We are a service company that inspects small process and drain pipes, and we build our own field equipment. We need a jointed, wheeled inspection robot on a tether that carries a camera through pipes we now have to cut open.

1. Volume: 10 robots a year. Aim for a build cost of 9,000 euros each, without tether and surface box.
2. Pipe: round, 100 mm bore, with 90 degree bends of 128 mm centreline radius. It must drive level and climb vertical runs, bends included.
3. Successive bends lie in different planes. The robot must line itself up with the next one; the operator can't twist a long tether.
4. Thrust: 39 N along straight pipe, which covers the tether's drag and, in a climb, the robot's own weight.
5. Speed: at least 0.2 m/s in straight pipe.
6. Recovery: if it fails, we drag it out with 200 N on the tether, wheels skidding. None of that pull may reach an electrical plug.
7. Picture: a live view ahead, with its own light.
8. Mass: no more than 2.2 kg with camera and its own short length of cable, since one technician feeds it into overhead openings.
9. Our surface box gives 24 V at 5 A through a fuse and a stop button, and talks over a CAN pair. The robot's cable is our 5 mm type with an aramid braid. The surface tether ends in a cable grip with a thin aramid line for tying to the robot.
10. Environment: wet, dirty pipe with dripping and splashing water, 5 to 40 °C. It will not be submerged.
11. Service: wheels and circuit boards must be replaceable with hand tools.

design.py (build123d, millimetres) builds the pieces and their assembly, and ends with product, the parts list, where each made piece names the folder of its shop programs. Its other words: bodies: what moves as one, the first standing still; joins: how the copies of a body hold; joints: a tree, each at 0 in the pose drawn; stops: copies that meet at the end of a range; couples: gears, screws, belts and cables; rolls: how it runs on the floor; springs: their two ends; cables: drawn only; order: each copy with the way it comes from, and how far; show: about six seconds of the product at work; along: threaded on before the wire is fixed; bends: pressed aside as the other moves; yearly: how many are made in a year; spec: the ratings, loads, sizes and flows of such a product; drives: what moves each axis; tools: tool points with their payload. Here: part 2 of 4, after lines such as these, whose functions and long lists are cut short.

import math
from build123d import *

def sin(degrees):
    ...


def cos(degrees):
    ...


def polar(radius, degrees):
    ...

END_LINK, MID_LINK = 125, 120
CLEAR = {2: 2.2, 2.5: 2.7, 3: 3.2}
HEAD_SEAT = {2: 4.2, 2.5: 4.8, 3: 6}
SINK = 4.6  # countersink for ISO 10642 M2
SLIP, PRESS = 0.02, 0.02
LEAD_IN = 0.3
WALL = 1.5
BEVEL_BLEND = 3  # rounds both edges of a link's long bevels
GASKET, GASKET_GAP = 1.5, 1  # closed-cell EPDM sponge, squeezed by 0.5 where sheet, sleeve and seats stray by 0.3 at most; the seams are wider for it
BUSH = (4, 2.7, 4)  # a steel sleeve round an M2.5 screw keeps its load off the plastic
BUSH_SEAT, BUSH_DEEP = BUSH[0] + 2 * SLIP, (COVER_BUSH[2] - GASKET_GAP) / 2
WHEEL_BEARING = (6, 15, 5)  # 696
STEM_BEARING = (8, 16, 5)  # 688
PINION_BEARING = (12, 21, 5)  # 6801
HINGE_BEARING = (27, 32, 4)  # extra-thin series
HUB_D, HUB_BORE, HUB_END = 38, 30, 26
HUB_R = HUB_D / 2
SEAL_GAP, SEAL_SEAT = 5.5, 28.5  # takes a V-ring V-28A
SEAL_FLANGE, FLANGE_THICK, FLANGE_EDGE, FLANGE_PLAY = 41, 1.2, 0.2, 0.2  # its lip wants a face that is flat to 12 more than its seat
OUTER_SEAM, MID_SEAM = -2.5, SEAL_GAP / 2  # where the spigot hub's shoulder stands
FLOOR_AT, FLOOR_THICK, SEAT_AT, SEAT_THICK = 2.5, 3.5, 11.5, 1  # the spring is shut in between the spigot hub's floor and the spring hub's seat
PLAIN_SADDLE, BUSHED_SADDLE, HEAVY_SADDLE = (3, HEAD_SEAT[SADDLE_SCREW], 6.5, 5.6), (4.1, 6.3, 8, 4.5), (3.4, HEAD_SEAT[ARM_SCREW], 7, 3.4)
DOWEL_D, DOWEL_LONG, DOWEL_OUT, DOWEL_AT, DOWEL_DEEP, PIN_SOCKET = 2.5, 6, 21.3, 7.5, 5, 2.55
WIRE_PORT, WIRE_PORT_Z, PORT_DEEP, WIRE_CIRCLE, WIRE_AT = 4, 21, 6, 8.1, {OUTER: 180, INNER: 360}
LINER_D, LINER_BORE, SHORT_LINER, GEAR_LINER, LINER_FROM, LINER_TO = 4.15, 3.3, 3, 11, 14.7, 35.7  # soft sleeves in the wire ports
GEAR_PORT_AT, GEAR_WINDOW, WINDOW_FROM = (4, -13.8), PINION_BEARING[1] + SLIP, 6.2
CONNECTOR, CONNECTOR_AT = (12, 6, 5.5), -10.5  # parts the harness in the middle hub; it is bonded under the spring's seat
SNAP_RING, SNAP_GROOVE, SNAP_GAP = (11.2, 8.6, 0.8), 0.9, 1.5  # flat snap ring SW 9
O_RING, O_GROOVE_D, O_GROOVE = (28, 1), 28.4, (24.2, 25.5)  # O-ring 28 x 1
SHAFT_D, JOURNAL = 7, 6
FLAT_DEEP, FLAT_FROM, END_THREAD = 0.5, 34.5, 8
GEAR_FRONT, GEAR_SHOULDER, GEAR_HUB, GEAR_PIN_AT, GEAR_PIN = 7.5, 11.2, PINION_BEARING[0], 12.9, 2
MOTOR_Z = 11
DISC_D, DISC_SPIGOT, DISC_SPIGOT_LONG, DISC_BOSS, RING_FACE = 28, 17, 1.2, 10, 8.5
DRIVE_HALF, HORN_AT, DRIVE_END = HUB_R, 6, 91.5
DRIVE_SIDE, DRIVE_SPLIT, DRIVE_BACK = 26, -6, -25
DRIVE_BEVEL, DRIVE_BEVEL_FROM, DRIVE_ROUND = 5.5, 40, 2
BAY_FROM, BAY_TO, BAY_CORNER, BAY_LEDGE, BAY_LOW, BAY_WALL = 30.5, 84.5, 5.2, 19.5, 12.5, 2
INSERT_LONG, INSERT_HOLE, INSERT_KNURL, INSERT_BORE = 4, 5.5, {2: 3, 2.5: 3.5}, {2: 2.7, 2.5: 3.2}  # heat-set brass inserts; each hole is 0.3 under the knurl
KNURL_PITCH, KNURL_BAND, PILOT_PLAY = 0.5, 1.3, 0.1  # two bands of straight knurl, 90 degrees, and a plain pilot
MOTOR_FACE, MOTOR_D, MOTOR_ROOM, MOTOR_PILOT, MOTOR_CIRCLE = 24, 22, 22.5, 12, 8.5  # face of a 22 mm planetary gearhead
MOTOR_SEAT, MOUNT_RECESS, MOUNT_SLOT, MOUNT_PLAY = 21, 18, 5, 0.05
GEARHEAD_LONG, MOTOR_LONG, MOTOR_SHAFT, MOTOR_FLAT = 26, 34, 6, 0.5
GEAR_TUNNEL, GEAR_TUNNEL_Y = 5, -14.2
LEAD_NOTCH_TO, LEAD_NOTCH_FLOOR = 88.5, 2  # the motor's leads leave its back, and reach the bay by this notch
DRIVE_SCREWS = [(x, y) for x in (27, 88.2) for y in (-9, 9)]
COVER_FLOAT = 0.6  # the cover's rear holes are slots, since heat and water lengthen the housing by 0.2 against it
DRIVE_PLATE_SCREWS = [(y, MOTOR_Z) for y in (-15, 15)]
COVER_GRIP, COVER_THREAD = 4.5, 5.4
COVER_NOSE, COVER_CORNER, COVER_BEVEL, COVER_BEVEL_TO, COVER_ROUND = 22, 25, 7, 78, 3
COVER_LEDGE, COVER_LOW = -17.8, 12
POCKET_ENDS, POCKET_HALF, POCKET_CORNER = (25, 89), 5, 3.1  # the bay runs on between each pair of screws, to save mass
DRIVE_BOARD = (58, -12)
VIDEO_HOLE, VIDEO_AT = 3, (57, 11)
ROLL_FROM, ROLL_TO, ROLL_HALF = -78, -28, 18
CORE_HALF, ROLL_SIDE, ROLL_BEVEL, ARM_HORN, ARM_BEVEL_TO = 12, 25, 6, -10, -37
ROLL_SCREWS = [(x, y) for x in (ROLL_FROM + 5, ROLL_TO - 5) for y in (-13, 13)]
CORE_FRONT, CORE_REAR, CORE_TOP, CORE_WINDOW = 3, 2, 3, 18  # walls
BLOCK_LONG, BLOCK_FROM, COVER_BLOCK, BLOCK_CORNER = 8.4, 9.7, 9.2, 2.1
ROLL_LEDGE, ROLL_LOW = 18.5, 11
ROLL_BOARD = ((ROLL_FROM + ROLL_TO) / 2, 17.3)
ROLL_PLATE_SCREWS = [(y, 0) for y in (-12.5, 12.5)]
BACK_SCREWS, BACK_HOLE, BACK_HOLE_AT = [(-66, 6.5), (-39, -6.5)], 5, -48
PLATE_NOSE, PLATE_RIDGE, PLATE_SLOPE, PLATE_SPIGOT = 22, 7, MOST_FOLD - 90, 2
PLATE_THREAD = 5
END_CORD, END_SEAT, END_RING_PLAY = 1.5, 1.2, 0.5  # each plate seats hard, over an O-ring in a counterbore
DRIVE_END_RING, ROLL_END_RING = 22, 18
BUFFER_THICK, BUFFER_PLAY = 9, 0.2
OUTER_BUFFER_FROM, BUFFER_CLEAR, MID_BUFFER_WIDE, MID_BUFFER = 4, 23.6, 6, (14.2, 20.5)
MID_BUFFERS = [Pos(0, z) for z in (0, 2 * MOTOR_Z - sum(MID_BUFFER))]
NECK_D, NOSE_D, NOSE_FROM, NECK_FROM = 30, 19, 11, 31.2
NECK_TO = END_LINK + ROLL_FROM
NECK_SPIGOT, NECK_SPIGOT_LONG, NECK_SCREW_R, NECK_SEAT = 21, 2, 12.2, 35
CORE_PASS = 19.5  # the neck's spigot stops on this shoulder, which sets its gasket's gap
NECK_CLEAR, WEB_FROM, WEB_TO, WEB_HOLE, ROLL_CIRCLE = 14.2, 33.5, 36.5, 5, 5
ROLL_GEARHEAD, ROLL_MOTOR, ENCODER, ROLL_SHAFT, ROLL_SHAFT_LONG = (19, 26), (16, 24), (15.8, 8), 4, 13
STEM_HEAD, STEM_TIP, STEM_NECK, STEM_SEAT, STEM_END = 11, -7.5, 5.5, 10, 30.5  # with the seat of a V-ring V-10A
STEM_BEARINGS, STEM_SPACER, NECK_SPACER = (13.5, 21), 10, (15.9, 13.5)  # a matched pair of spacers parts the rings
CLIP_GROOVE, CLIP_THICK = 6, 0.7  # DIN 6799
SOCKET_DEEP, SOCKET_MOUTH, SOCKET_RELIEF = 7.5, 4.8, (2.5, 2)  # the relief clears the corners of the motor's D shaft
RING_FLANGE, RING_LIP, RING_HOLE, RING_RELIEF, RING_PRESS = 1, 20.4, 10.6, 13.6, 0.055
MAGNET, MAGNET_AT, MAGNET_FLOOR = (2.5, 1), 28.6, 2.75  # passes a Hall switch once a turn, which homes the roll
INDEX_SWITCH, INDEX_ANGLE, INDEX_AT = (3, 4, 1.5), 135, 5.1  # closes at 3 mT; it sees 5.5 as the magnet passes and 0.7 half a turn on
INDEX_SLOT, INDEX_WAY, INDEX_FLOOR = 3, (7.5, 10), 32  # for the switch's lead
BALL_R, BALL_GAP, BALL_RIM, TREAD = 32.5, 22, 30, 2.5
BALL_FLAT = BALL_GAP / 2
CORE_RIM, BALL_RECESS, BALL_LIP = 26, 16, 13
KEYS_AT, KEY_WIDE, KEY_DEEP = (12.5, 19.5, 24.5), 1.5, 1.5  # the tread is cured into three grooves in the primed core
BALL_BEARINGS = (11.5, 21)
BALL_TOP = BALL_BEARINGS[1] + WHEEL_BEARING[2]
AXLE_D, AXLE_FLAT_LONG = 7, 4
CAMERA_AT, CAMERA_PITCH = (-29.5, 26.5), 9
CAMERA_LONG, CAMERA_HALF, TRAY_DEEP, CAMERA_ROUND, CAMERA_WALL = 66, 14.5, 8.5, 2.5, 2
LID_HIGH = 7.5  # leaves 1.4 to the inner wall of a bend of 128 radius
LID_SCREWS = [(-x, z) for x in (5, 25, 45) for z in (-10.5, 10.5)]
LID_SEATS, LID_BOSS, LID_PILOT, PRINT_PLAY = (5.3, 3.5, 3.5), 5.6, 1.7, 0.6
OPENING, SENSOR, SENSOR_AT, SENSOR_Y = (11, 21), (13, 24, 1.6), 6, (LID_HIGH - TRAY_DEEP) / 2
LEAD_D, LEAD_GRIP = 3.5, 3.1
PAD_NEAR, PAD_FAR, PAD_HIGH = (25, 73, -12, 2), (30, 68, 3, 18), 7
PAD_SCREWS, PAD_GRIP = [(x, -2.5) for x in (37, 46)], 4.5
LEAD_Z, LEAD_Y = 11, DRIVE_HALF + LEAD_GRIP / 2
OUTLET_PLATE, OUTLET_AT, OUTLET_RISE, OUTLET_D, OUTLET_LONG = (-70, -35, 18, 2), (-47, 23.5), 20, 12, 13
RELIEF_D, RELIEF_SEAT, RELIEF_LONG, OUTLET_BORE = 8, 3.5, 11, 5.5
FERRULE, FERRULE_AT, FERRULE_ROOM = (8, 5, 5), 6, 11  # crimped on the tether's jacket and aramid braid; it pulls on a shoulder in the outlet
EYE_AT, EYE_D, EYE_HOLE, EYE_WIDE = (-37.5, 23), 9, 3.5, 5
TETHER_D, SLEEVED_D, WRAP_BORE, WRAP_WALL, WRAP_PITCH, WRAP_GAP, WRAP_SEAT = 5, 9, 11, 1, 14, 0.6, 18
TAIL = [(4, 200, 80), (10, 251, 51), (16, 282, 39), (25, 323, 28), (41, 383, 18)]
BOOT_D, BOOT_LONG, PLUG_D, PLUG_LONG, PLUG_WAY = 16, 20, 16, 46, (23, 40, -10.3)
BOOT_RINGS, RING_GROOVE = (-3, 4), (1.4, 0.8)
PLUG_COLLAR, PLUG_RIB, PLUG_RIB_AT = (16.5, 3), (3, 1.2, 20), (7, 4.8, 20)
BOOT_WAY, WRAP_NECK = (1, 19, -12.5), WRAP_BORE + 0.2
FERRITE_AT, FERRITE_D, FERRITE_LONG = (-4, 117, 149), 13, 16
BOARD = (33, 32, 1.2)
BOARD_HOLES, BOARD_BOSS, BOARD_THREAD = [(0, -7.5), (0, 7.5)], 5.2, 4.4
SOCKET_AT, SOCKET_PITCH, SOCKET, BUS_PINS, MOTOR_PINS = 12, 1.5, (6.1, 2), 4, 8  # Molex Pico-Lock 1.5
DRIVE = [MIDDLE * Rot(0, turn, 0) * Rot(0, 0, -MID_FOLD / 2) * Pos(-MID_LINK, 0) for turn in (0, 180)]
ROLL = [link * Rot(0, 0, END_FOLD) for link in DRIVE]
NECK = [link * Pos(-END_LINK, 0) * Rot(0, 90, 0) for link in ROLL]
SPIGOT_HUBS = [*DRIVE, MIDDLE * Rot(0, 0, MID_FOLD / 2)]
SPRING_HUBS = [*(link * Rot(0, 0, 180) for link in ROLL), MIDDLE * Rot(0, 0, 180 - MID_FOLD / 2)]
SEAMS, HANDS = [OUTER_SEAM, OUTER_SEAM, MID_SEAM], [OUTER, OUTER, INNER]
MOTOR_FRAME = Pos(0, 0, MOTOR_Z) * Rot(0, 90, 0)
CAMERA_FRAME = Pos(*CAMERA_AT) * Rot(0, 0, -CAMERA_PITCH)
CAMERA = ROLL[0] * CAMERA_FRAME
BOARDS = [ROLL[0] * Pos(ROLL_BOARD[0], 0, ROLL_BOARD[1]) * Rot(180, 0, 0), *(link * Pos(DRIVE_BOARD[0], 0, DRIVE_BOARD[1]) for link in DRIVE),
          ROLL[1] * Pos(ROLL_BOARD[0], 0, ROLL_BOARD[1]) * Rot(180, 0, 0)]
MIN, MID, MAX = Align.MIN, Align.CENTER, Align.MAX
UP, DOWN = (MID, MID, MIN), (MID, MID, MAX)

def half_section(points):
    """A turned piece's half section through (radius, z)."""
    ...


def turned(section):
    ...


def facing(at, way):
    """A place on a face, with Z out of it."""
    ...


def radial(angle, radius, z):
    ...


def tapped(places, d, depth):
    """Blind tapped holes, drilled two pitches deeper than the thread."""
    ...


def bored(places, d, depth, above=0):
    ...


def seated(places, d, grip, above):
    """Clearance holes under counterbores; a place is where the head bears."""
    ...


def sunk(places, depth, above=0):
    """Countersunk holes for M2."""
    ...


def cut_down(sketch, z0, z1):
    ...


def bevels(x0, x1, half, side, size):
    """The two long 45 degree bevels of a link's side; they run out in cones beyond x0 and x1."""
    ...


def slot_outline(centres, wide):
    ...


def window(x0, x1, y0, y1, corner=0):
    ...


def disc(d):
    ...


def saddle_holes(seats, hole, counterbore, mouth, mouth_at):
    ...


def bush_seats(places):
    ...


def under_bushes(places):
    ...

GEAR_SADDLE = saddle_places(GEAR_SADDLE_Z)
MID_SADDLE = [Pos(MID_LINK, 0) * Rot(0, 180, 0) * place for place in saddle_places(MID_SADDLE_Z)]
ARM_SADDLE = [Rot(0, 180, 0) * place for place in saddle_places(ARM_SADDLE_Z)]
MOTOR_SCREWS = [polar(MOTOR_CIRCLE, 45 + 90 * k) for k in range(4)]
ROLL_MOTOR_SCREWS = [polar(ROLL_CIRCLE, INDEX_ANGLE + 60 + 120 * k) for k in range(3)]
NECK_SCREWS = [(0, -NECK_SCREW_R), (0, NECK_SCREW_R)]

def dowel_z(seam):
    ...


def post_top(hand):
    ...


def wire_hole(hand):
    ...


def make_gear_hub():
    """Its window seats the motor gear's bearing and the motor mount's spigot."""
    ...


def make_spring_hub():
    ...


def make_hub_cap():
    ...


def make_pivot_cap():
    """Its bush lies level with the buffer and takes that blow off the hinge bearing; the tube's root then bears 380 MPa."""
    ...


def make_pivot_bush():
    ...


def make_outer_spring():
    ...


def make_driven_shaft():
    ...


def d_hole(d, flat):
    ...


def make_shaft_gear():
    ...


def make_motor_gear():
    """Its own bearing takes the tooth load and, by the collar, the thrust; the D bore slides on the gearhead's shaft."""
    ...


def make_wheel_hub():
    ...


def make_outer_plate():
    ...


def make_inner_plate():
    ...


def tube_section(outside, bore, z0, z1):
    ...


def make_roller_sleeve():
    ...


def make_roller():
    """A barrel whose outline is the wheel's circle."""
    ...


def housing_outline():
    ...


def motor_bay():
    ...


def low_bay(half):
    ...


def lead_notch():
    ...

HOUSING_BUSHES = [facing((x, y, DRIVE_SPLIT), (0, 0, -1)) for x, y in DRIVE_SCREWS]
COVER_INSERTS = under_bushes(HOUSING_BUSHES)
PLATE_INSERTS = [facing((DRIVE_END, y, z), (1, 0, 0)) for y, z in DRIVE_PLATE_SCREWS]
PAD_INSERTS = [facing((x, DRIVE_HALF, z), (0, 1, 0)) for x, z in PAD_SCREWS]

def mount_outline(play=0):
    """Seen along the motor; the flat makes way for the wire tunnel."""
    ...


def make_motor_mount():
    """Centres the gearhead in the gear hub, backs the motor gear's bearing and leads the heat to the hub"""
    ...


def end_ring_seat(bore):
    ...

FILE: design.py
def make_drive_housing():
    """Blue ABS, which hardly swells in water, with brass inserts for its screws."""
    ahead, astern = (-1, 0, 0), (1, 0, 0)
    with BuildPart() as housing:
        extrude(Pos(0, 0, DRIVE_SPLIT) * housing_outline(), amount=DRIVE_SIDE - DRIVE_SPLIT)
        fillet(housing.faces().sort_by(Axis.X)[-1].edges().sort_by(Axis.Z)[-1], DRIVE_ROUND)
        bevels(DRIVE_BEVEL_FROM, DRIVE_END + 10, DRIVE_HALF, DRIVE_SIDE, DRIVE_BEVEL)
        cut_down(motor_bay(), DRIVE_SPLIT, BAY_LEDGE)
        cut_down(low_bay(BAY_LOW), BAY_LEDGE, DRIVE_SIDE - BAY_WALL)
        cut_down(lead_notch(), DRIVE_SPLIT, LEAD_NOTCH_FLOOR)
        bored([facing((DRIVE_END, 0, MOTOR_Z), astern)], MOTOR_ROOM, DRIVE_END - MOTOR_FACE)
        bored([facing((DRIVE_END, 0, MOTOR_Z), astern)], end_ring_seat(DRIVE_END_RING), END_SEAT)
        extrude(MOTOR_FRAME * Pos(0, 0, MOTOR_FACE) * mount_outline(MOUNT_PLAY), amount=MOTOR_FACE, dir=ahead, mode=Mode.SUBTRACT)
        bored([facing((HORN_AT, GEAR_TUNNEL_Y, MOTOR_Z), ahead)], GEAR_TUNNEL, BAY_FROM + BAY_CORNER - HORN_AT)
        saddle_holes(GEAR_SADDLE, *BUSHED_SADDLE)
        bush_seats(HOUSING_BUSHES)
        bored(COVER_INSERTS, INSERT_BORE[2.5], INSERT_HOLE)
        bored(PLATE_INSERTS + PAD_INSERTS, INSERT_BORE[2], INSERT_HOLE)
        bored([facing((VIDEO_AT[0], DRIVE_HALF, VIDEO_AT[1]), (0, 1, 0))], VIDEO_HOLE, BAY_WALL + 1)
    return housing.part


def cover_outline(end=MID_LINK - HORN_AT):
    with BuildSketch() as sketch:
        with BuildLine():
            nose = ThreePointArc((COVER_CORNER, DRIVE_HALF), (COVER_NOSE, 0), (COVER_CORNER, -DRIVE_HALF))
            Polyline(nose @ 1, (end, -DRIVE_HALF), (end, DRIVE_HALF), nose @ 0)
        make_face()
        with Locations((MID_LINK, 0)):
            Circle(HUB_R, mode=Mode.SUBTRACT)
    return sketch.sketch


def cover_bay():
    return low_bay(DRIVE_HALF - WALL)


def cover_pockets():
    spans = (POCKET_ENDS[0], BAY_FROM + BAY_CORNER), (BAY_TO - BAY_CORNER, POCKET_ENDS[1])
    return [window(*span, -POCKET_HALF, POCKET_HALF, POCKET_CORNER) for span in spans]


def board_bosses(x):
    """Two posts for the driver board, each tied to the wall behind it."""
    with BuildSketch() as sketch:
        for dx, y in BOARD_HOLES:
            with Locations((x + dx, 2 * y)):
                SlotCenterToCenter(2 * abs(y), BOARD_BOSS, rotation=90)
    return sketch.sketch


def around_bosses(room, x):
    with BuildSketch() as sketch:
        add(room)
        add(board_bosses(x), mode=Mode.SUBTRACT)
        roots = [v for v in sketch.vertices() if abs(abs(v.X - x) - BOARD_BOSS / 2) < 0.01 and abs(abs(v.Y) - room.bounding_box().max.Y) < 0.01]
        fillet(roots, BLOCK_CORNER)
    return sketch.sketch


COVER_FACE, ARM_STEP = DRIVE_SPLIT - GASKET_GAP, DRIVE_END + 0.2
FLANGE_FLOOR = -MID_SEAM - FLANGE_THICK - FLANGE_PLAY


def flange_room():
    return Pos(MID_LINK, 0) * disc(SEAL_FLANGE + 2 * FLANGE_PLAY)


def cover_slots(wide):
    with BuildSketch() as sketch:
        with Locations(*DRIVE_SCREWS[2:]):
            SlotCenterToCenter(COVER_FLOAT, wide)
    return sketch.sketch


def make_drive_cover():
    """Closes the motor bay, holds the driver board and reaches on to the middle hub."""
    x, top = DRIVE_BOARD
    with BuildPart() as cover:
        extrude(Pos(0, 0, DRIVE_BACK) * cover_outline(), amount=-MID_SEAM - DRIVE_BACK, dir=(0, 0, 1))
        fillet(cover.faces().sort_by(Axis.Z)[0].edges().sort_by(Axis.X)[0], COVER_ROUND)
        cut_down(window(0, ARM_STEP, -HUB_D, HUB_D), 0, COVER_FACE)
        bevels(0, COVER_BEVEL_TO, DRIVE_HALF, DRIVE_BACK, COVER_BEVEL)
        cut_down(cover_bay(), COVER_FACE, top)
        cut_down(around_bosses(cover_bay(), x), top, COVER_LEDGE)
        cut_down(around_bosses(low_bay(COVER_LOW), x), COVER_LEDGE, DRIVE_BACK + WALL)
        for pocket in cover_pockets():
            cut_down(pocket, COVER_FACE, DRIVE_BACK + WALL)
        tapped([Pos(x + dx, y, top) for dx, y in BOARD_HOLES], 2, BOARD_THREAD)
        seated([facing((x, y, COVER_FACE - COVER_GRIP), (0, 0, -1)) for x, y in DRIVE_SCREWS[:2]], 2.5, COVER_GRIP, 15)
        bush_seats([Pos(x, y, COVER_FACE) for x, y in DRIVE_SCREWS[:2]])
        cut_down(cover_slots(BUSH_SEAT), COVER_FACE, COVER_FACE - BUSH_DEEP)
        cut_down(cover_slots(CLEAR[2.5]), COVER_FACE, COVER_FACE - COVER_GRIP)
        cut_down(cover_slots(HEAD_SEAT[2.5]), COVER_FACE - COVER_GRIP, DRIVE_BACK)
        cut_down(flange_room(), -MID_SEAM, FLANGE_FLOOR)
        saddle_holes(MID_SADDLE, *PLAIN_SADDLE)
        bored([facing((MID_LINK, 0, -WIRE_PORT_Z), (1, 0, 0))], WIRE_PORT, MID_LINK - BAY_TO + 1)
        bored([facing((MID_LINK - HUB_R, 0, dowel_z(MID_SEAM)), (1, 0, 0))], PIN_SOCKET, 3, 1)
    return cover.part


def gasket(outline, room, holes, d):
    with BuildPart() as sheet:
        with BuildSketch():
            add(outline)
            add(room, mode=Mode.SUBTRACT)
            with Locations(*holes):
                Circle(d / 2, mode=Mode.SUBTRACT)
        extrude(amount=GASKET)
    return sheet.part


def make_drive_gasket():
    return gasket(cover_outline(DRIVE_END), low_bay(DRIVE_HALF - 2 * WALL), DRIVE_SCREWS, BUSH[0])


# ---------------------------------------------------------------- end plates, built with Z out of the link's end and Y across the link
def plate_face(half, low, high, bevel):
    """Seen along the link: x is up out of its back."""
    with BuildSketch() as sketch:
        with Locations((0, low)):
            Rectangle(2 * half, high - low, align=(MID, MIN))
        chamfer(sketch.vertices().group_by(Axis.Y)[-1], bevel)
        fillet(sketch.vertices().sort_by(Axis.Y)[2:], BEVEL_BLEND)
    return sketch.sketch


def plate_thickness(whole, y):
    return whole - max(y - PLATE_RIDGE, 0) * math.tan(math.radians(PLATE_SLOPE))


def plate_seats(whole, screws):
    return [Pos(y, z, plate_thickness(whole, abs(y) + SINK / 2)) for y, z in screws]


def end_plate(face, whole, centre, opening, screws, notches):
    half = face.bounding_box().max.X + 1
    with BuildPart() as plate:
        extrude(face, amount=whole)
        with BuildSketch(Plane.XZ):
            Polygon((-half, 0), (half, 0), (half, plate_thickness(whole, half)), (PLATE_RIDGE, whole), (-PLATE_RIDGE, whole), (-half, plate_thickness(whole, half)), align=None)
        extrude(amount=2 * HUB_END, both=True, mode=Mode.INTERSECT)
        with Locations((0, centre)):
            Cylinder(opening / 2 - 0.25, PLATE_SPIGOT, align=DOWN)
        chamfer(plate.edges().sort_by(Axis.Z)[0], 0.5)
        sunk(plate_seats(whole, screws), whole, whole)
        for notch in notches:
            cut_down(notch, whole, 0)
    return plate.part


DRIVE_PLATE, DRIVE_PLATE_AT = MID_LINK - PLATE_NOSE - DRIVE_END, Plane.YZ.location * Pos(0, 0, DRIVE_END)
ROLL_PLATE, ROLL_PLATE_AT = -PLATE_NOSE - ROLL_TO, Plane.YZ.location * Pos(0, 0, ROLL_TO)


def roll_plate_face():
    return plate_face(ROLL_HALF, -CORE_HALF, ROLL_SIDE, ROLL_BEVEL)


def outer_pad(play=0):
    """At the edge of a rolling link's belly, which folds against the drive housing; one corner makes way for the plate's O-ring."""
    with BuildSketch() as sketch:
        add(roll_plate_face())
        add(window(-ROLL_HALF - 1, play - PLATE_RIDGE, OUTER_BUFFER_FROM - play, ROLL_SIDE + 1), mode=Mode.INTERSECT)
        Circle(BUFFER_CLEAR / 2 - play, mode=Mode.SUBTRACT)
    return sketch.sketch


def middle_pad(play=0):
    """At the edge of a driving link's back, which folds against the other link's cover."""
    return window(DRIVE_HALF - MID_BUFFER_WIDE - play, DRIVE_HALF + play, MID_BUFFER[0] - play, MID_BUFFER[1] + play)


def buffer(pad):
    with BuildPart() as piece:
        extrude(pad, amount=BUFFER_THICK)
    return piece.part


def make_outer_buffer():
    return buffer(outer_pad())


def make_middle_buffer():
    return buffer(middle_pad())


def drive_plate_face():
    return plate_face(DRIVE_HALF, OUTER_SEAM, DRIVE_SIDE - DRIVE_ROUND, DRIVE_BEVEL - DRIVE_ROUND)


def make_drive_end_plate():
    return end_plate(drive_plate_face(), DRIVE_PLATE, MOTOR_Z, MOTOR_ROOM, DRIVE_PLATE_SCREWS, [place * middle_pad(BUFFER_PLAY) for place in MID_BUFFERS])


def make_roll_end_plate():
    return end_plate(roll_plate_face(), ROLL_PLATE, 0, CORE_WINDOW, ROLL_PLATE_SCREWS, [outer_pad(BUFFER_PLAY)])


# ---------------------------------------------------------------- rolling link
def roll_outline():
    return window(ROLL_FROM, ROLL_TO, -ROLL_HALF, ROLL_HALF)


def blocked_room(front, rear, top, bottom=WALL, between=BLOCK_FROM):
    """A room between the four corner blocks that take the cover screws."""
    with BuildSketch() as sketch:
        add(window(ROLL_FROM + front, ROLL_TO - rear, -between, between))
        add(window(ROLL_FROM + BLOCK_LONG, ROLL_TO - BLOCK_LONG, bottom - ROLL_HALF, ROLL_HALF - top))
        fillet(sketch.vertices(), BLOCK_CORNER)
    return sketch.sketch


def core_room():
    return blocked_room(CORE_FRONT, CORE_REAR, CORE_TOP)


def cover_room():
    return blocked_room(WALL, WALL, WALL, WALL, COVER_BLOCK)


def low_room(end, half):
    return window(ROLL_FROM + end, ROLL_TO - end, -half, half, BLOCK_CORNER)


CORE_BUSHES = [facing((x, y, way * CORE_HALF), (0, 0, way)) for way in (1, -1) for x, y in ROLL_SCREWS]
INDEX_PORT = Pos(ROLL_FROM, 0, 0) * Rot(0, 90, 0) * Rot(0, 0, INDEX_ANGLE) * Pos(INDEX_WAY[1], 0, 0) * Rot(180, 0, 0)


def make_roll_core():
    with BuildPart() as core:
        extrude(roll_outline(), amount=CORE_HALF, both=True)
        cut_down(core_room(), CORE_HALF, -CORE_HALF)
        bored([facing((ROLL_FROM, 0, 0), (-1, 0, 0))], NECK_SPIGOT, NECK_SPIGOT_LONG)
        bored([facing((ROLL_FROM, 0, 0), (-1, 0, 0))], CORE_PASS, CORE_FRONT + BLOCK_CORNER)
        bored([INDEX_PORT], INDEX_SLOT, CORE_FRONT + BLOCK_CORNER)
        bored([facing((ROLL_TO, 0, 0), (1, 0, 0))], CORE_WINDOW, CORE_REAR + 2)
        bored([facing((ROLL_TO, 0, 0), (1, 0, 0))], end_ring_seat(ROLL_END_RING), END_SEAT)
        bush_seats(CORE_BUSHES)
        tapped(under_bushes(CORE_BUSHES), 2.5, COVER_THREAD)
        tapped([facing((ROLL_FROM, y, 0), (-1, 0, 0)) for _, y in NECK_SCREWS], 2, PLATE_THREAD)
        tapped([facing((ROLL_TO, y, z), (1, 0, 0)) for y, z in ROLL_PLATE_SCREWS], 2, PLATE_THREAD)
        bored([facing((x, ROLL_HALF, z), (0, 1, 0)) for x, z in BACK_SCREWS], 2, CORE_TOP + 1)
        bored([facing((BACK_HOLE_AT, ROLL_HALF, 0), (0, 1, 0))], WIRE_PORT, CORE_TOP + 1)
    return core.part


ROLL_FACE = CORE_HALF + GASKET_GAP


def make_board_cover():
    """The free side cover of a rolling link; the driver board is screwed into it."""
    x, top = ROLL_BOARD
    with BuildPart() as cover:
        extrude(Pos(0, 0, ROLL_FACE) * roll_outline(), amount=ROLL_SIDE - ROLL_FACE)
        fillet(cover.faces().sort_by(Axis.Z)[-1].edges().sort_by(Axis.X)[0], COVER_ROUND)
        bevels(ROLL_FROM - 10, ROLL_TO + 10, ROLL_HALF, ROLL_SIDE, ROLL_BEVEL)
        cut_down(cover_room(), ROLL_FACE, top)
        cut_down(around_bosses(cover_room(), x), top, ROLL_LEDGE)
        cut_down(around_bosses(low_room(BLOCK_LONG, ROLL_LOW), x), ROLL_LEDGE, ROLL_SIDE - WALL)
        tapped([facing((x + dx, y, top), (0, 0, -1)) for dx, y in BOARD_HOLES], 2, BOARD_THREAD)
        seated([Pos(x, y, ROLL_FACE + COVER_GRIP) for x, y in ROLL_SCREWS], 2.5, COVER_GRIP, 10)
        bush_seats([facing((x, y, ROLL_FACE), (0, 0, -1)) for x, y in ROLL_SCREWS])
    return cover.part


def arm_outline():
    with BuildSketch() as sketch:
        add(window(ROLL_FROM, ARM_HORN, -ROLL_HALF, ROLL_HALF))
        Circle(HUB_R, mode=Mode.SUBTRACT)
    return sketch.sketch


def make_arm_cover():
    """The side cover that reaches on to the spring hub and leads the wires to it."""
    with BuildPart() as cover:
        extrude(Pos(0, 0, -ROLL_SIDE) * arm_outline(), amount=ROLL_SIDE - ROLL_FACE, dir=(0, 0, 1))
        fillet(cover.faces().sort_by(Axis.Z)[0].edges().sort_by(Axis.X)[0], COVER_ROUND)
        bevels(ROLL_FROM - 10, ARM_BEVEL_TO, ROLL_HALF, -ROLL_SIDE, ROLL_BEVEL)
        cut_down(cover_room(), -ROLL_FACE, -ROLL_LEDGE)
        cut_down(low_room(WALL, COVER_BLOCK), -ROLL_LEDGE, WALL - ROLL_SIDE)
        seated([facing((x, y, -ROLL_FACE - COVER_GRIP), (0, 0, -1)) for x, y in ROLL_SCREWS], 2.5, COVER_GRIP, 10)
        bush_seats([Pos(x, y, -ROLL_FACE) for x, y in ROLL_SCREWS])
        saddle_holes(ARM_SADDLE, *HEAVY_SADDLE)
        bored([facing((ARM_HORN, 0, -WIRE_PORT_Z), (1, 0, 0))], WIRE_PORT, ARM_HORN - ROLL_TO + WALL + 1)
        bored([facing((-HUB_R, 0, dowel_z(OUTER_SEAM)), (1, 0, 0))], PIN_SOCKET, 3, 1)
    return cover.part


def make_roll_gasket():
    return gasket(roll_outline(), blocked_room(CORE_FRONT, CORE_REAR, CORE_TOP, 2, COVER_BLOCK), ROLL_SCREWS, BUSH[0])


# ---------------------------------------------------------------- neck, stem and split ball; Z runs from the ball's centre into the link
NECK_FACE = NECK_TO - GASKET_GAP
STEM_BORE = STEM_BEARING[1] + SLIP  # the stem slides in and out with its bearings
INDEX_LINE = [polar(radius, INDEX_ANGLE) for radius in INDEX_WAY]


def neck_section():
    c, seat, spigot, end = LEAD_IN, STEM_BORE / 2, (NECK_SPIGOT - SLIP) / 2, NECK_TO + NECK_SPIGOT_LONG
    room, shoulder = (ROLL_GEARHEAD[0] + SLIP) / 2, STEM_BEARINGS[1] + STEM_BEARING[2]
    return half_section([
        (seat + c, NOSE_FROM), (NOSE_D / 2, NOSE_FROM), (NOSE_D / 2, NECK_FROM), (NECK_D / 2 - 0.5, NECK_FROM), (NECK_D / 2, NECK_FROM + 0.5),
        (NECK_D / 2, NECK_FACE), (spigot, NECK_FACE), (spigot, end - c), (spigot - c, end), (room + c, end), (room, end - c), (room, WEB_TO),
        (WEB_HOLE / 2, WEB_TO), (WEB_HOLE / 2, WEB_FROM), (NECK_CLEAR / 2, WEB_FROM), (NECK_CLEAR / 2, shoulder), (seat, shoulder), (seat, NOSE_FROM + c)])


def make_neck():
    with BuildPart() as neck:
        revolve(neck_section(), Axis.Z)
        bored([Pos(x, y, WEB_TO) for x, y in ROLL_MOTOR_SCREWS], CLEAR[2], WEB_TO - WEB_FROM)
        seated([facing((x, y, NECK_SEAT), (0, 0, -1)) for x, y in NECK_SCREWS], 2, NECK_TO - NECK_SEAT, NECK_SEAT - NECK_FROM)
        with BuildSketch(Plane.XY.offset(INDEX_FLOOR)):
            SlotCenterPoint(polar(sum(INDEX_WAY) / 2, INDEX_ANGLE), INDEX_LINE[1], INDEX_SLOT)
        extrude(amount=NECK_TO + NECK_SPIGOT_LONG - INDEX_FLOOR, mode=Mode.SUBTRACT)
    return neck.part


def make_neck_gasket():
    """The sponge hugs the two screws and seals round them"""
    return gasket(disc(NECK_D), disc(NECK_SPIGOT), NECK_SCREWS, 2)


def seal_ring_section():
    """Pressed into the nose: the V-ring runs on it, it keeps the bearings in, and it is prised out by its lip"""
    c, front, back, tight = LEAD_IN, NOSE_FROM - RING_FLANGE, STEM_BEARINGS[0], (STEM_BORE + RING_PRESS) / 2
    return half_section([(RING_HOLE / 2, front), (RING_LIP / 2 - c, front), (RING_LIP / 2, front + c), (RING_LIP / 2, NOSE_FROM), (tight, NOSE_FROM),
                         (tight, back - c), (tight - c, back), (RING_RELIEF / 2, back), (RING_RELIEF / 2, back - 0.5), (RING_HOLE / 2, back - 0.5)])


def make_seal_ring():
    return turned(seal_ring_section())


CLIP_AT = STEM_BEARINGS[1] + STEM_BEARING[2]


def stem_section():
    c, r, head = LEAD_IN, STEM_BEARING[0] / 2, STEM_HEAD / 2
    return half_section([
        (0, STEM_TIP), (head - 0.5, STEM_TIP), (head, STEM_TIP + 0.5), (head, STEM_NECK), (STEM_SEAT / 2, STEM_NECK), (STEM_SEAT / 2, STEM_BEARINGS[0] - c),
        (STEM_SEAT / 2 - c, STEM_BEARINGS[0]), (r, STEM_BEARINGS[0]), (r, CLIP_AT), (CLIP_GROOVE / 2, CLIP_AT), (CLIP_GROOVE / 2, CLIP_AT + CLIP_THICK + 0.05),
        (r, CLIP_AT + CLIP_THICK + 0.05), (r, STEM_END - c), (r - c, STEM_END), (0, STEM_END)])


def stem_socket():
    return d_hole(ROLL_SHAFT + 2 * SLIP, MOTOR_FLAT)


RELIEF_X = ROLL_SHAFT / 2 + SLIP - MOTOR_FLAT - SOCKET_RELIEF[1] / 2
MAGNET_PLACE = radial(0, MAGNET_FLOOR, MAGNET_AT)


def make_stem():
    with BuildPart() as stem:
        revolve(stem_section(), Axis.Z)
        bored([radial(0, STEM_HEAD, 0)], AXLE_D, 2 * STEM_HEAD)
        bored([Pos()], 3, -STEM_TIP)
        cut_down(stem_socket(), STEM_END, STEM_END - SOCKET_DEEP)
        cut_down(Pos(RELIEF_X, 0) * Rot(0, 0, 90) * slot_outline(*SOCKET_RELIEF), STEM_END, STEM_END - SOCKET_DEEP)
        revolve(half_section([(0, STEM_END), (SOCKET_MOUTH / 2, STEM_END), (0, STEM_END - SOCKET_MOUTH / 2)]), Axis.Z, mode=Mode.SUBTRACT)
        bored([MAGNET_PLACE], MAGNET[0] + 0.05, 0, 2)
    return stem.part


def stem_spacer_section():
    return tube_section(STEM_SPACER, STEM_BEARING[0] + 0.1, STEM_BEARINGS[0] + STEM_BEARING[2], STEM_BEARINGS[1])


def make_stem_spacer():
    return turned(stem_spacer_section())


def neck_spacer_section():
    return tube_section(*NECK_SPACER, STEM_BEARINGS[0] + STEM_BEARING[2], STEM_BEARINGS[1])


def make_neck_spacer():
    return turned(neck_spacer_section())


AXLE_END = BALL_TOP - 0.2


def axle_section():
    c, r, j, shoulder = LEAD_IN, (AXLE_D - SLIP) / 2, JOURNAL / 2, BALL_BEARINGS[0]
    half = [(0, AXLE_END), (j - c, AXLE_END), (j, AXLE_END - c), (j, shoulder), (r, shoulder)]
    return half_section(half + [(x, -z) for x, z in reversed(half)])


def make_ball_axle():
    with BuildPart() as axle:
        revolve(axle_section(), Axis.Z)
        with Locations((FLAT_DEEP - AXLE_D / 2, 0, 0)):
            Box(AXLE_D, AXLE_D, AXLE_FLAT_LONG, align=(MAX, MID, MID), mode=Mode.SUBTRACT)
        tapped([Rot(flip, 0, 0) * Pos(0, 0, AXLE_END) for flip in (0, 180)], 3, END_THREAD)
    return axle.part


def ball_spacer_section():
    return tube_section(RING_FACE, JOURNAL + 0.1, BALL_BEARINGS[0] + WHEEL_BEARING[2], BALL_BEARINGS[1])


def make_ball_spacer():
    return turned(ball_spacer_section())


def dome_section(radius, rim):
    """A ball's cap from the gap outward, with a land at its rim and the recess at its pole."""
    with BuildSketch(Plane.XZ) as sketch:
        Circle(radius)
        with Locations((BALL_RECESS / 2, BALL_FLAT)):
            Rectangle(rim - BALL_RECESS / 2, radius, align=(MIN, MIN), mode=Mode.INTERSECT)
    return sketch.sketch


def key_floor(z):
    """A groove's radius; z is its wall toward the gap."""
    return min(math.sqrt((BALL_R - TREAD) ** 2 - (z + KEY_WIDE) ** 2), CORE_RIM) - KEY_DEEP


def keyed_dome():
    with BuildSketch(Plane.XZ) as sketch:
        add(Plane.XZ.to_local_coords(dome_section(BALL_R - TREAD, CORE_RIM)))
        with Locations(*((key_floor(z), z) for z in KEYS_AT)):
            Rectangle(BALL_R, KEY_WIDE, align=(MIN, MIN), mode=Mode.SUBTRACT)
    return sketch.sketch


def ball_core_section(dome):
    c, seat, inner = LEAD_IN, (WHEEL_BEARING[1] - 2 * PRESS) / 2, BALL_BEARINGS[0] + WHEEL_BEARING[2]
    boss = half_section([(seat + c, BALL_FLAT), (BALL_RECESS / 2, BALL_FLAT), (BALL_RECESS / 2, BALL_TOP + 0.5), (seat, BALL_TOP), (seat, BALL_BEARINGS[1]),
                         (BALL_LIP / 2, BALL_BEARINGS[1]), (BALL_LIP / 2, inner), (seat, inner), (seat, BALL_FLAT + c)])
    return (dome + boss).faces()[0]


def make_ball_core():
    return turned(ball_core_section(keyed_dome()))


def make_ball_tread():
    return turned(dome_section(BALL_R, BALL_RIM) - keyed_dome())


# ---------------------------------------------------------------- camera housing, lead covers and tail outlet
def camera_shell():
    """Tray and lid as one, about the rear of their seam."""
    with BuildPart() as shell:
        with Locations((0, -TRAY_DEEP, 0)):
            Box(CAMERA_LONG, TRAY_DEEP + LID_HIGH, 2 * CAMERA_HALF, align=(MAX, MIN, MID))
        fillet(shell.faces().sort_by(Axis.Y)[-1].edges() + shell.edges().filter_by(Axis.Y), CAMERA_ROUND)
        with Locations((-CAMERA_WALL, CAMERA_WALL - TRAY_DEEP, 0)):
            Box(CAMERA_LONG - CAMERA_WALL - SENSOR_AT - SENSOR[2] - PRINT_PLAY - 1.2, TRAY_DEEP + LID_HIGH - 2 * CAMERA_WALL, 2 * (CAMERA_HALF - CAMERA_WALL), align=(MAX, MIN, MID), mode=Mode.SUBTRACT)
        with Locations(*(facing((x, 1 - TRAY_DEEP, z), (0, 1, 0)) for x, z in LID_SCREWS)):
            Cylinder(LID_BOSS / 2, TRAY_DEEP + LID_HIGH - 2, align=UP)
        with Locations((-CAMERA_LONG, SENSOR_Y, 0)):
            Box(2 * SENSOR_AT, *OPENING, align=(MIN, MID, MID), mode=Mode.SUBTRACT)
        # the slot for the camera's board
        with Locations((SENSOR_AT - CAMERA_LONG, SENSOR_Y, 0)):
            Box(SENSOR[2] + PRINT_PLAY, SENSOR[0] + PRINT_PLAY, SENSOR[1] + PRINT_PLAY, align=(MIN, MID, MID), mode=Mode.SUBTRACT)
    return shell.part


CAMERA_FOOT = CAMERA_FRAME.inverse()

CAMERA_SEATS = [CAMERA_FOOT * facing((x, ROLL_HALF + 2, z), (0, 1, 0)) for x, z in BACK_SCREWS]


def make_camera_tray():
    foot = window(ROLL_FROM + 1, CAMERA_AT[0] - 4, ROLL_HALF, ROLL_HALF + 10)
    under = window(-CAMERA_LONG, 0, -3 * TRAY_DEEP, -TRAY_DEEP)
    with BuildPart() as tray:
        add(camera_shell())
        split(bisect_by=Plane.XZ, keep=Keep.TOP)
        extrude(CAMERA_FOOT * foot & under, amount=CAMERA_HALF, both=True)
        bored([facing((x, 0, z), (0, 1, 0)) for x, z in LID_SCREWS], LID_PILOT, TRAY_DEEP - 1.2)
        seated(CAMERA_SEATS, 2, 2, 8)
        bored([CAMERA_FOOT * facing((BACK_HOLE_AT, ROLL_HALF + 8, 0), (0, 1, 0))], BACK_HOLE, 8)
        bored([facing((0, 0, 0), (1, 0, 0))], LEAD_GRIP, CAMERA_WALL + 1)
    return tray.part


def lid_seats():
    return [facing((x, LID_SEATS[k // 2], z), (0, 1, 0)) for k, (x, z) in enumerate(LID_SCREWS)]


def make_camera_lid():
    with BuildPart() as lid:
        add(camera_shell())
        split(bisect_by=Plane.XZ, keep=Keep.BOTTOM)
        bored(lid_seats(), 2.5, LID_HIGH)
        bored(lid_seats(), 4.5, 0, LID_HIGH)
        bored([facing((0, 0, 0), (1, 0, 0))], LEAD_GRIP, CAMERA_WALL + 1)
    return lid.part


def make_lead_cover():
    """Presses the camera lead on the link's back and covers the hole by which it enters."""
    back = Plane((0, DRIVE_HALF, 0), x_dir=(1, 0, 0), z_dir=(0, 1, 0))
    pad = lambda x0, x1, z0, z1, inset=0: back * window(x0 + inset, x1 - inset, inset - z1, -z0 - inset, 2 - inset / 2)
    with BuildPart() as cover:
        for size in (PAD_NEAR, PAD_FAR):
            extrude(pad(*size), amount=PAD_HIGH)
        fillet(cover.edges().group_by(Axis.Y)[-1], 1.2)
        extrude(pad(*PAD_FAR[:2], PAD_NEAR[3] - 3, PAD_FAR[2] + 3), amount=PAD_HIGH - WALL)
        extrude(pad(*PAD_FAR, WALL), amount=PAD_HIGH - WALL, mode=Mode.SUBTRACT)
        extrude(pad(PAD_SCREWS[1][0] + 3, *PAD_NEAR[1:], WALL), amount=PAD_HIGH - WALL, mode=Mode.SUBTRACT)
        extrude(Plane.YZ.offset(PAD_FAR[0]) * Pos(DRIVE_HALF, LEAD_Z) * slot_outline(2 * LEAD_GRIP - LEAD_D, LEAD_D), amount=2 * WALL, mode=Mode.SUBTRACT)
        seated([facing((x, DRIVE_HALF + PAD_GRIP, z), (0, 1, 0)) for x, z in PAD_SCREWS], 2, PAD_GRIP, PAD_HIGH)
    return cover.part


OUTLET_MOUTH = Plane((*OUTLET_AT, 0), x_dir=(0, 0, 1), z_dir=(-cos(OUTLET_RISE), sin(OUTLET_RISE), 0)).location * Pos(0, 0, OUTLET_LONG)


def outlet_arch(wide, depth):
    """A round-topped section across the tether, that far behind the mouth; it reaches down through the link's back."""
    return OUTLET_MOUTH * Pos(0, -OUTLET_D / 2, -depth) * Rot(180, 0, 90) * slot_outline(OUTLET_D, wide)


def make_tail_outlet():
    """The ferrule's room opens downward, over the hole in the link's back."""
    x0, x1, wide, thick = OUTLET_PLATE
    with BuildPart() as outlet:
        extrude(outlet_arch(OUTLET_D, 0), amount=FERRULE_AT + FERRULE_ROOM + thick)
        with BuildSketch(Plane((0, ROLL_HALF, 0), x_dir=(1, 0, 0), z_dir=(0, 1, 0))):
            add(window(x0, x1, -wide / 2, wide / 2, 3))
        extrude(amount=thick)
        extrude(Pos(EYE_AT[0], EYE_AT[1] - EYE_D / 2) * Rot(0, 0, 90) * slot_outline(EYE_D, EYE_D), amount=EYE_WIDE / 2, both=True)
        bored([Pos(*EYE_AT, EYE_WIDE / 2)], EYE_HOLE, EYE_WIDE)
        split(bisect_by=Plane((0, ROLL_HALF, 0), z_dir=(0, 1, 0)), keep=Keep.TOP)
        extrude(outlet_arch(FERRULE[0] + PRINT_PLAY, FERRULE_AT), amount=FERRULE_ROOM, mode=Mode.SUBTRACT)
        bored([OUTLET_MOUTH], RELIEF_D, RELIEF_SEAT)
        bored([OUTLET_MOUTH], OUTLET_BORE, FERRULE_AT)
        seated([facing((x, ROLL_HALF + thick, z), (0, 1, 0)) for x, z in BACK_SCREWS], 2, thick, 15)
    return outlet.part


def make_driver_board():
    with BuildPart() as board:
        with BuildSketch():
            RectangleRounded(*BOARD[:2], 2.5)
            with Locations(*BOARD_HOLES):
                Circle(CLEAR[2] / 2, mode=Mode.SUBTRACT)
        extrude(amount=BOARD[2])
    return board.part


# ---------------------------------------------------------------- bought parts
def screw(d, long, head, key, top, deep):
    """head: its half section from the shank outward; key: the hexagon's size."""
    tip = 0.12 * d
    with BuildPart() as part:
        revolve(half_section([(0, -long), (d / 2 - tip, -long), (d / 2, tip - long), *head, (0, top)]), Axis.Z)
        with BuildSketch(Plane.XY.offset(top)):
            RegularPolygon(key / 2, 6, major_radius=False)
        extrude(amount=-deep, mode=Mode.SUBTRACT)
    return part.part


def cap_screw(d, long):
    r = {2: 1.9, 2.5: 2.25, 3: 2.75}[d]
    return screw(d, long, [(d / 2, 0), (r, 0), (r, 0.9 * d), (r - 0.15, d)], {2: 1.5, 2.5: 2, 3: 2.5}[d], d, 0.55 * d)


def sunk_screw(long):
    return screw(2, long, [(1, -1.24), (2.24, 0)], 1.3, 0, 1)


def button_screw(long):
    return screw(3, long, [(1.5, 0), (2.85, 0), (2.85, 0.3), (2.4, 0.95), (1.3, 1.65)], 2, 1.65, 1.1)


def set_screw(long):
    return screw(3, long, [(1.5, 0)], 1.5, 0, 1.2)


def pan_screw(d, long, head, high):
    with BuildPart() as part:
        tip = [(0.2, -long), (d / 2, 0.8 * d - long)] if d > 2 else [(0.75, -long), (1, 0.25 - long)]
        revolve(half_section([(0, -long), *tip, (d / 2, 0), (head / 2, 0), (head / 2, 0.45 * high), (0.3 * head, high), (0, high)]), Axis.Z)
        with Locations(Pos(0, 0, high), Pos(0, 0, high) * Rot(0, 0, 90)):
            Box(2, 0.5, 0.9, align=DOWN, mode=Mode.SUBTRACT)
    return part.part


def ring(outside, bore, high):
    return turned(tube_section(outside, bore, 0, high))


def dowel(d, long):
    c = d / 10
    return turned(half_section([(0, 0), (d / 2 - c, 0), (d / 2, c), (d / 2, long - c), (d / 2 - c, long), (0, long)]))


def heat_set_insert(d):
    """Its teeth melt into the hole's wall, and the melt fills the groove between their bands."""
    tip = INSERT_KNURL[d] / 2
    teeth = round(2 * math.pi * tip / KNURL_PITCH)
    with BuildPart() as insert:
        Cylinder((INSERT_BORE[d] - PILOT_PLAY) / 2, INSERT_LONG, align=DOWN)
        with BuildSketch(Plane.XY, Plane.XY.offset(-INSERT_LONG / 2)):
            Polygon(*(polar(tip - k % 2 * KNURL_PITCH / 2, k * 180 / teeth) for k in range(2 * teeth)), align=None)
        extrude(amount=-KNURL_BAND)
        Hole(d / 2)
    return insert.part


def spring_pin(d, long):
    """Slotted, and drawn a little larger than its hole."""
    with BuildPart() as pin:
        add(dowel(d + 2 * PRESS, long))
        Cylinder(0.3 * d, long, align=UP, mode=Mode.SUBTRACT)
        Box(d, 0.2, long, align=(MIN, MID, MIN), mode=Mode.SUBTRACT)
    return pin.part


def hinge_connector():
    """Both halves as one, with a window for the contacts"""
    long, wide, high = CONNECTOR
    with BuildPart() as part:
        Box(long / 2, wide, high, align=(MIN, MID, MID))
        Box(long / 2, wide - 1, high - 1, align=(MAX, MID, MID))
        Box(long, LINER_BORE, LINER_BORE, mode=Mode.SUBTRACT)
    return part.part


def bearing_rings(bore, outside, wide):
    c, inner, outer, race = 0.2, bore / 2, outside / 2, bore / 2 + 0.16 * (outside - bore)
    return (turned(half_section([(inner + c, 0), (race, 0), (race, wide), (inner + c, wide), (inner, wide - c), (inner, c)])),
            turned(half_section([(race + 0.1, 0), (outer - c, 0), (outer, c), (outer, wide - c), (outer - c, wide), (race + 0.1, wide)])))


def snap_ring():
    with BuildPart() as clip:
        add(ring(*SNAP_RING))
        Box(SNAP_RING[0], SNAP_GAP, SNAP_RING[2], align=(MIN, MID, MIN), mode=Mode.SUBTRACT)
    return clip.part


def v_ring(seat, high, wide):
    """Its back stands on z = 0; it is stretched on its seat, and its lip presses on the face that it wipes."""
    r, grip, body, lip = seat / 2, 0.97 * seat / 2, 0.6 * wide, wide + 0.15 * high
    return turned(half_section([(grip, 0), (r + high, 0), (r + high, body), (r + 0.4 * high, body), (r + high + 0.3, lip - 0.8), (r + high, lip), (grip, body + 0.6)]))


def o_ring(bore, cord, stretch=0):
    with BuildPart() as part:
        Torus((bore + cord + stretch) / 2, cord / 2)
    return part.part


def magnet():
    with BuildPart() as part:
        Cylinder(MAGNET[0] / 2, MAGNET[1], align=UP)
    return part.part


def potting(hole, deep):
    """Poured round the wires where they enter a link's back"""
    with BuildPart() as part:
        Cylinder((hole - SLIP) / 2, deep, align=UP)
    return part.part


def index_switch():
    with BuildPart() as part:
        Box(*INDEX_SWITCH, align=DOWN)
    return part.part


def e_clip():
    with BuildPart() as clip:
        with BuildSketch():
            Circle(6)
            Circle(CLIP_GROOVE / 2, mode=Mode.SUBTRACT)
            Rectangle(7, 5.26, align=(MIN, MID), mode=Mode.SUBTRACT)
        extrude(amount=CLIP_THICK)
    return clip.part


def gearmotor_case(face, parts, screws, shaft):
    """parts: (diameter, length) from the face backward."""
    with BuildPart() as case:
        at = face
        for d, long in parts:
            with Locations((0, 0, at)):
                Cylinder(d / 2, long, align=UP)
            at += long
        chamfer([case.edges().sort_by(Axis.Z)[end] for end in (0, -1)], LEAD_IN)
        bored([facing((x, y, face), (0, 0, -1)) for x, y in screws], 2, 4)
        bored([facing((0, 0, face), (0, 0, -1))], shaft + 0.1, 8)
    return case.part


def drive_motor():
    with BuildPart() as case:
        add(gearmotor_case(MOTOR_FACE, [(MOTOR_D, GEARHEAD_LONG), (MOTOR_D - 2, 1), (MOTOR_D, MOTOR_LONG - 1)], MOTOR_SCREWS, MOTOR_SHAFT))
        add(turned(tube_section(MOTOR_PILOT - SLIP, MOTOR_SHAFT + 0.1, MOTOR_FACE - 2.5, MOTOR_FACE)))
    return case.part


def output_shaft(d, tip, face, flat_long):
    with BuildPart() as shaft:
        with Locations((0, 0, tip)):
            Cylinder(d / 2, face + 8 - tip, align=UP)
        chamfer(shaft.edges().sort_by(Axis.Z)[0], LEAD_IN)
        with Locations((d / 2 - MOTOR_FLAT, 0, tip)):
            Box(d, d, flat_long, align=(MIN, MID, MIN), mode=Mode.SUBTRACT)
    return shaft.part


ENCODER_AT = WEB_TO + ROLL_GEARHEAD[1] + ROLL_MOTOR[1]


def encoder():
    return turned(half_section([(0, ENCODER_AT), (ENCODER[0] / 2, ENCODER_AT), (ENCODER[0] / 2, ENCODER_AT + ENCODER[1]), (0, ENCODER_AT + ENCODER[1])]))


def socket(ways):
    """A side-entry socket that opens toward +X, on the board's top."""
    with BuildPart() as part:
        Box(SOCKET[0], ways * SOCKET_PITCH + 3.75, SOCKET[1], align=UP)
        with Locations((SOCKET[0] / 2, 0, 0.3)):
            Box(4, ways * SOCKET_PITCH + 1, SOCKET[1] - 0.6, align=(MAX, MID, MIN), mode=Mode.SUBTRACT)
    return part.part


def plug(ways):
    with BuildPart() as part:
        with Locations((SOCKET[0] / 2, 0, 0.3)):
            Box(4, ways * SOCKET_PITCH + 1 + 2 * PRESS, SOCKET[1] - 0.6, align=(MAX, MID, MIN))
        with Locations((SOCKET[0] / 2, 0, 0.1)):
            Box(1, ways * SOCKET_PITCH + 2, SOCKET[1] - 0.1, align=(MIN, MID, MIN))
    return part.part


def camera_module():
    """Board, lens and one of the two lamps; Z looks forward."""
    with BuildPart() as board:
        Box(*SENSOR, align=DOWN)
    with BuildPart() as lens:
        Box(8, 8, 2, align=UP)
        Cylinder(3.5, 5, align=UP)
        bored([Pos(0, 0, 5)], 4, 0.6)
    with BuildPart() as lamp:
        Cylinder(1.5, 5, align=UP)
        fillet(lamp.edges().sort_by(Axis.Z)[-1], 1.2)
    return board.part, lens.part, lamp.part


def strain_relief():
    """Potted into the outlet with the tether."""
    bore, spigot = TETHER_D / 2, (RELIEF_D - 0.2) / 2
    return turned(half_section([(bore, -RELIEF_SEAT), (spigot, -RELIEF_SEAT), (spigot, 0), (OUTLET_D / 2 - 0.5, 0), (OUTLET_D / 2 - 0.5, 2.5), (spigot + 0.8, 2.5),
                                (bore + 1, RELIEF_LONG), (bore, RELIEF_LONG)]))


def tail_boot():
    with BuildPart() as part:
        Cylinder(BOOT_D / 2, BOOT_LONG)
        fillet(part.edges().filter_by(GeomType.CIRCLE), 2)
        for z in BOOT_RINGS:
            revolve(half_section([(BOOT_D / 2, z - RING_GROOVE[0]), (BOOT_D / 2, z + RING_GROOVE[0]), (BOOT_D / 2 - RING_GROOVE[1], z)]), Axis.Z, mode=Mode.SUBTRACT)
        Cylinder(WRAP_NECK / 2, BOOT_LONG / 2 + WRAP_SEAT, align=UP)
        Cylinder(SLEEVED_D / 2, 2 * (BOOT_LONG + WRAP_SEAT), mode=Mode.SUBTRACT)
    return part.part


def tail_line():
    """From the boot's shoulder to the plug's, straight over the neck of each."""
    boot, plug_ = Vector(BOOT_WAY).normalized(), Vector(PLUG_WAY).normalized()
    first, last = Vector(TAIL[0]) + boot * BOOT_LONG / 2, Vector(TAIL[-1])
    with BuildLine() as line:
        Line(first, first + boot * WRAP_SEAT)
        Spline(first + boot * WRAP_SEAT, *TAIL[1:-1], last - plug_ * WRAP_SEAT, tangents=[boot, plug_])
        Line(last - plug_ * WRAP_SEAT, last)
    return line.wire()


def spiral_wrap():
    """A slit tube wound round the tail, from the boot to the plug."""
    line, steps = tail_line(), 12
    first, last, band = WRAP_PITCH / 2, line.length - WRAP_PITCH / 2, (WRAP_PITCH - WRAP_GAP) / 2
    count = round((last - first) / WRAP_PITCH * steps)

    def point(along, angle, radius):
        way = line % (along / line.length)
        side = way.cross(Vector(0, 0, 1)).normalized()
        return line @ (along / line.length) + (side * cos(angle) + way.cross(side) * sin(angle)) * radius

    corners = [(-band, WRAP_BORE / 2 + WRAP_WALL), (band, WRAP_BORE / 2 + WRAP_WALL), (band, WRAP_BORE / 2), (-band, WRAP_BORE / 2)]
    rails = [Edge.make_spline([point(first + (last - first) * k / count + shift, 360 * k / steps, radius) - Vector(TAIL[0]) for k in range(count + 1)],
                              parameters=list(range(count + 1))) for shift, radius in corners]
    sides = [Face.make_surface_from_curves(a, b) for a, b in zip(rails, rails[1:] + rails[:1])]
    ends = [Face.make_surface_from_curves(Edge.make_line(rails[0] @ end, rails[1] @ end), Edge.make_line(rails[3] @ end, rails[2] @ end)) for end in (0, 1)]
    return Solid(Shell(sides + ends))


def tail_plug():
    r = PLUG_D / 2
    with BuildPart() as part:
        revolve(half_section([(0, 6), (SLEEVED_D / 2, 6), (SLEEVED_D / 2, -WRAP_SEAT), (WRAP_BORE / 2 - 0.2, -WRAP_SEAT), (WRAP_BORE / 2 - 0.2, 0), (r - 1.2, 0),
                              (r - 0.6, 8), (r, 8), (r, 31), (r - 0.8, 31), (r - 0.8, 32.5), (r, 32.5),
                              (r, PLUG_LONG - 1), (r - 1, PLUG_LONG), (r - 2, PLUG_LONG), (r - 2, PLUG_LONG - 6), (0, PLUG_LONG - 6)]), Axis.Z)
        with BuildSketch(Plane.XZ):
            Polygon((r - 1.5, 9), (r - 1.5, 15), (r + 0.8, 15), (r + 0.8, 28), (r + 3, 25), (r + 3, 1), (r + 0.8, 1), (r + 0.8, 9), align=None)
        extrude(amount=3.5, both=True)
        revolve(tube_section(PLUG_COLLAR[0], WRAP_BORE, 0, PLUG_COLLAR[1]), Axis.Z)
        x, y, z = PLUG_RIB_AT
        with Locations((x, y, z), (x, -y, z)):
            Box(*PLUG_RIB)
    return part.part


def along(at, way):
    """A place with Z along the way and X as near upward as it can be."""
    way = Vector(way).normalized()
    return Plane(at, x_dir=Vector(0, 0, 1) - way * way.Z, z_dir=way).location


BOOT = along(TAIL[0], BOOT_WAY)
FERRITE = along(FERRITE_AT, (0, 1, 0))
PLUG = along(TAIL[-1], PLUG_WAY)
SENSOR_PLACE = CAMERA * Plane((SENSOR_AT - CAMERA_LONG, SENSOR_Y, 0), x_dir=(0, 1, 0), z_dir=(-1, 0, 0)).location
BUS_SOCKETS = [board * Pos(SOCKET_AT, 0, BOARD[2]) for board in BOARDS]
MOTOR_SOCKETS = [board * Rot(0, 0, 180) * Pos(SOCKET_AT, 0, BOARD[2]) for board in BOARDS]
FLOORS = [hub * Pos(0, 0, seam + FLOOR_AT + FLOOR_THICK) for hub, seam in zip(SPIGOT_HUBS, SEAMS)]
POSTS = [hub * Pos(0, 0, post_top(hand)) for hub, hand in zip(SPIGOT_HUBS, HANDS)]
FLOOR_LINERS = [floor * Pos(*wire_hole(hand), -SHORT_LINER) for floor, hand in zip(FLOORS, HANDS)]
GEAR_LINERS = [link * facing((*GEAR_PORT_AT, MOTOR_Z), (1, 0, 0)) for link in DRIVE]
BACK_LINERS = [link * facing((BACK_HOLE_AT, ROLL_HALF - SHORT_LINER, 0), (0, 1, 0)) for link in ROLL]
ARM_LINERS = [hub * radial(0, LINER_FROM, -WIRE_PORT_Z) for hub in SPRING_HUBS[:2]]
PORT_LINERS = [SPRING_HUBS[2] * radial(0, LINER_FROM, -WIRE_PORT_Z), SPIGOT_HUBS[2] * radial(0, LINER_FROM, WIRE_PORT_Z)]
INDEXES = [place * Rot(0, 0, INDEX_ANGLE) for place in NECK]

if __name__ == "__main__":
    drive_housing, drive_cover, drive_gasket = make_drive_housing(), make_drive_cover(), make_drive_gasket()
    drive_end_plate, middle_buffer, motor_mount = make_drive_end_plate(), make_middle_buffer(), make_motor_mount()
    roll_core, board_cover, arm_cover, roll_gasket = make_roll_core(), make_board_cover(), make_arm_cover(), make_roll_gasket()
    roll_end_plate, outer_buffer = make_roll_end_plate(), make_outer_buffer()
    gear_hub, spring_hub_, hub_cap, outer_spring = make_gear_hub(), make_spring_hub(), make_hub_cap(), make_outer_spring()
    pivot_cap, pivot_bush, pinion, wheel_gear = make_pivot_cap(), make_pivot_bush(), make_motor_gear(), make_shaft_gear()
    driven_shaft, wheel_hub, outer_plate, inner_plate = make_driven_shaft(), make_wheel_hub(), make_outer_plate(), make_inner_plate()
    roller, roller_sleeve = make_roller(), make_roller_sleeve()
    neck, seal_ring, stem, stem_spacer, neck_spacer = make_neck(), make_seal_ring(), make_stem(), make_stem_spacer(), make_neck_spacer()
    ball_axle, ball_spacer, ball_core, ball_tread = make_ball_axle(), make_ball_spacer(), make_ball_core(), make_ball_tread()
    lead_cover, driver_board, neck_gasket = make_lead_cover(), make_driver_board(), make_neck_gasket()

    wheel_inner, wheel_outer = bearing_rings(*WHEEL_BEARING)
    stem_inner, stem_outer = bearing_rings(*STEM_BEARING)
    hinge_inner, hinge_outer = bearing_rings(*HINGE_BEARING)
    pinion_inner, pinion_outer = bearing_rings(*PINION_BEARING)
    hinge_seal, stem_seal = v_ring(SEAL_SEAT, 4, SEAL_GAP), v_ring(STEM_SEAT, 3, NOSE_FROM - RING_FLANGE - STEM_NECK)
    cap_seal, drive_end_gasket, roll_end_gasket = o_ring(*O_RING, 0.2), o_ring(DRIVE_END_RING, END_CORD), o_ring(ROLL_END_RING, END_CORD)
    drive_case, drive_output = drive_motor(), output_shaft(MOTOR_SHAFT, GEAR_FRONT, MOTOR_FACE, 12)
    roll_case = gearmotor_case(WEB_TO, [ROLL_GEARHEAD, ROLL_MOTOR], ROLL_MOTOR_SCREWS, ROLL_SHAFT)
    roll_output = output_shaft(ROLL_SHAFT, WEB_TO - ROLL_SHAFT_LONG, WEB_TO, 9)
    roll_encoder, index_magnet, hall_switch = encoder(), magnet(), index_switch()
    sensor, lens, lamp = camera_module()
    bus_socket, bus_plug, motor_socket, motor_plug = socket(BUS_PINS), plug(BUS_PINS), socket(MOTOR_PINS), plug(MOTOR_PINS)
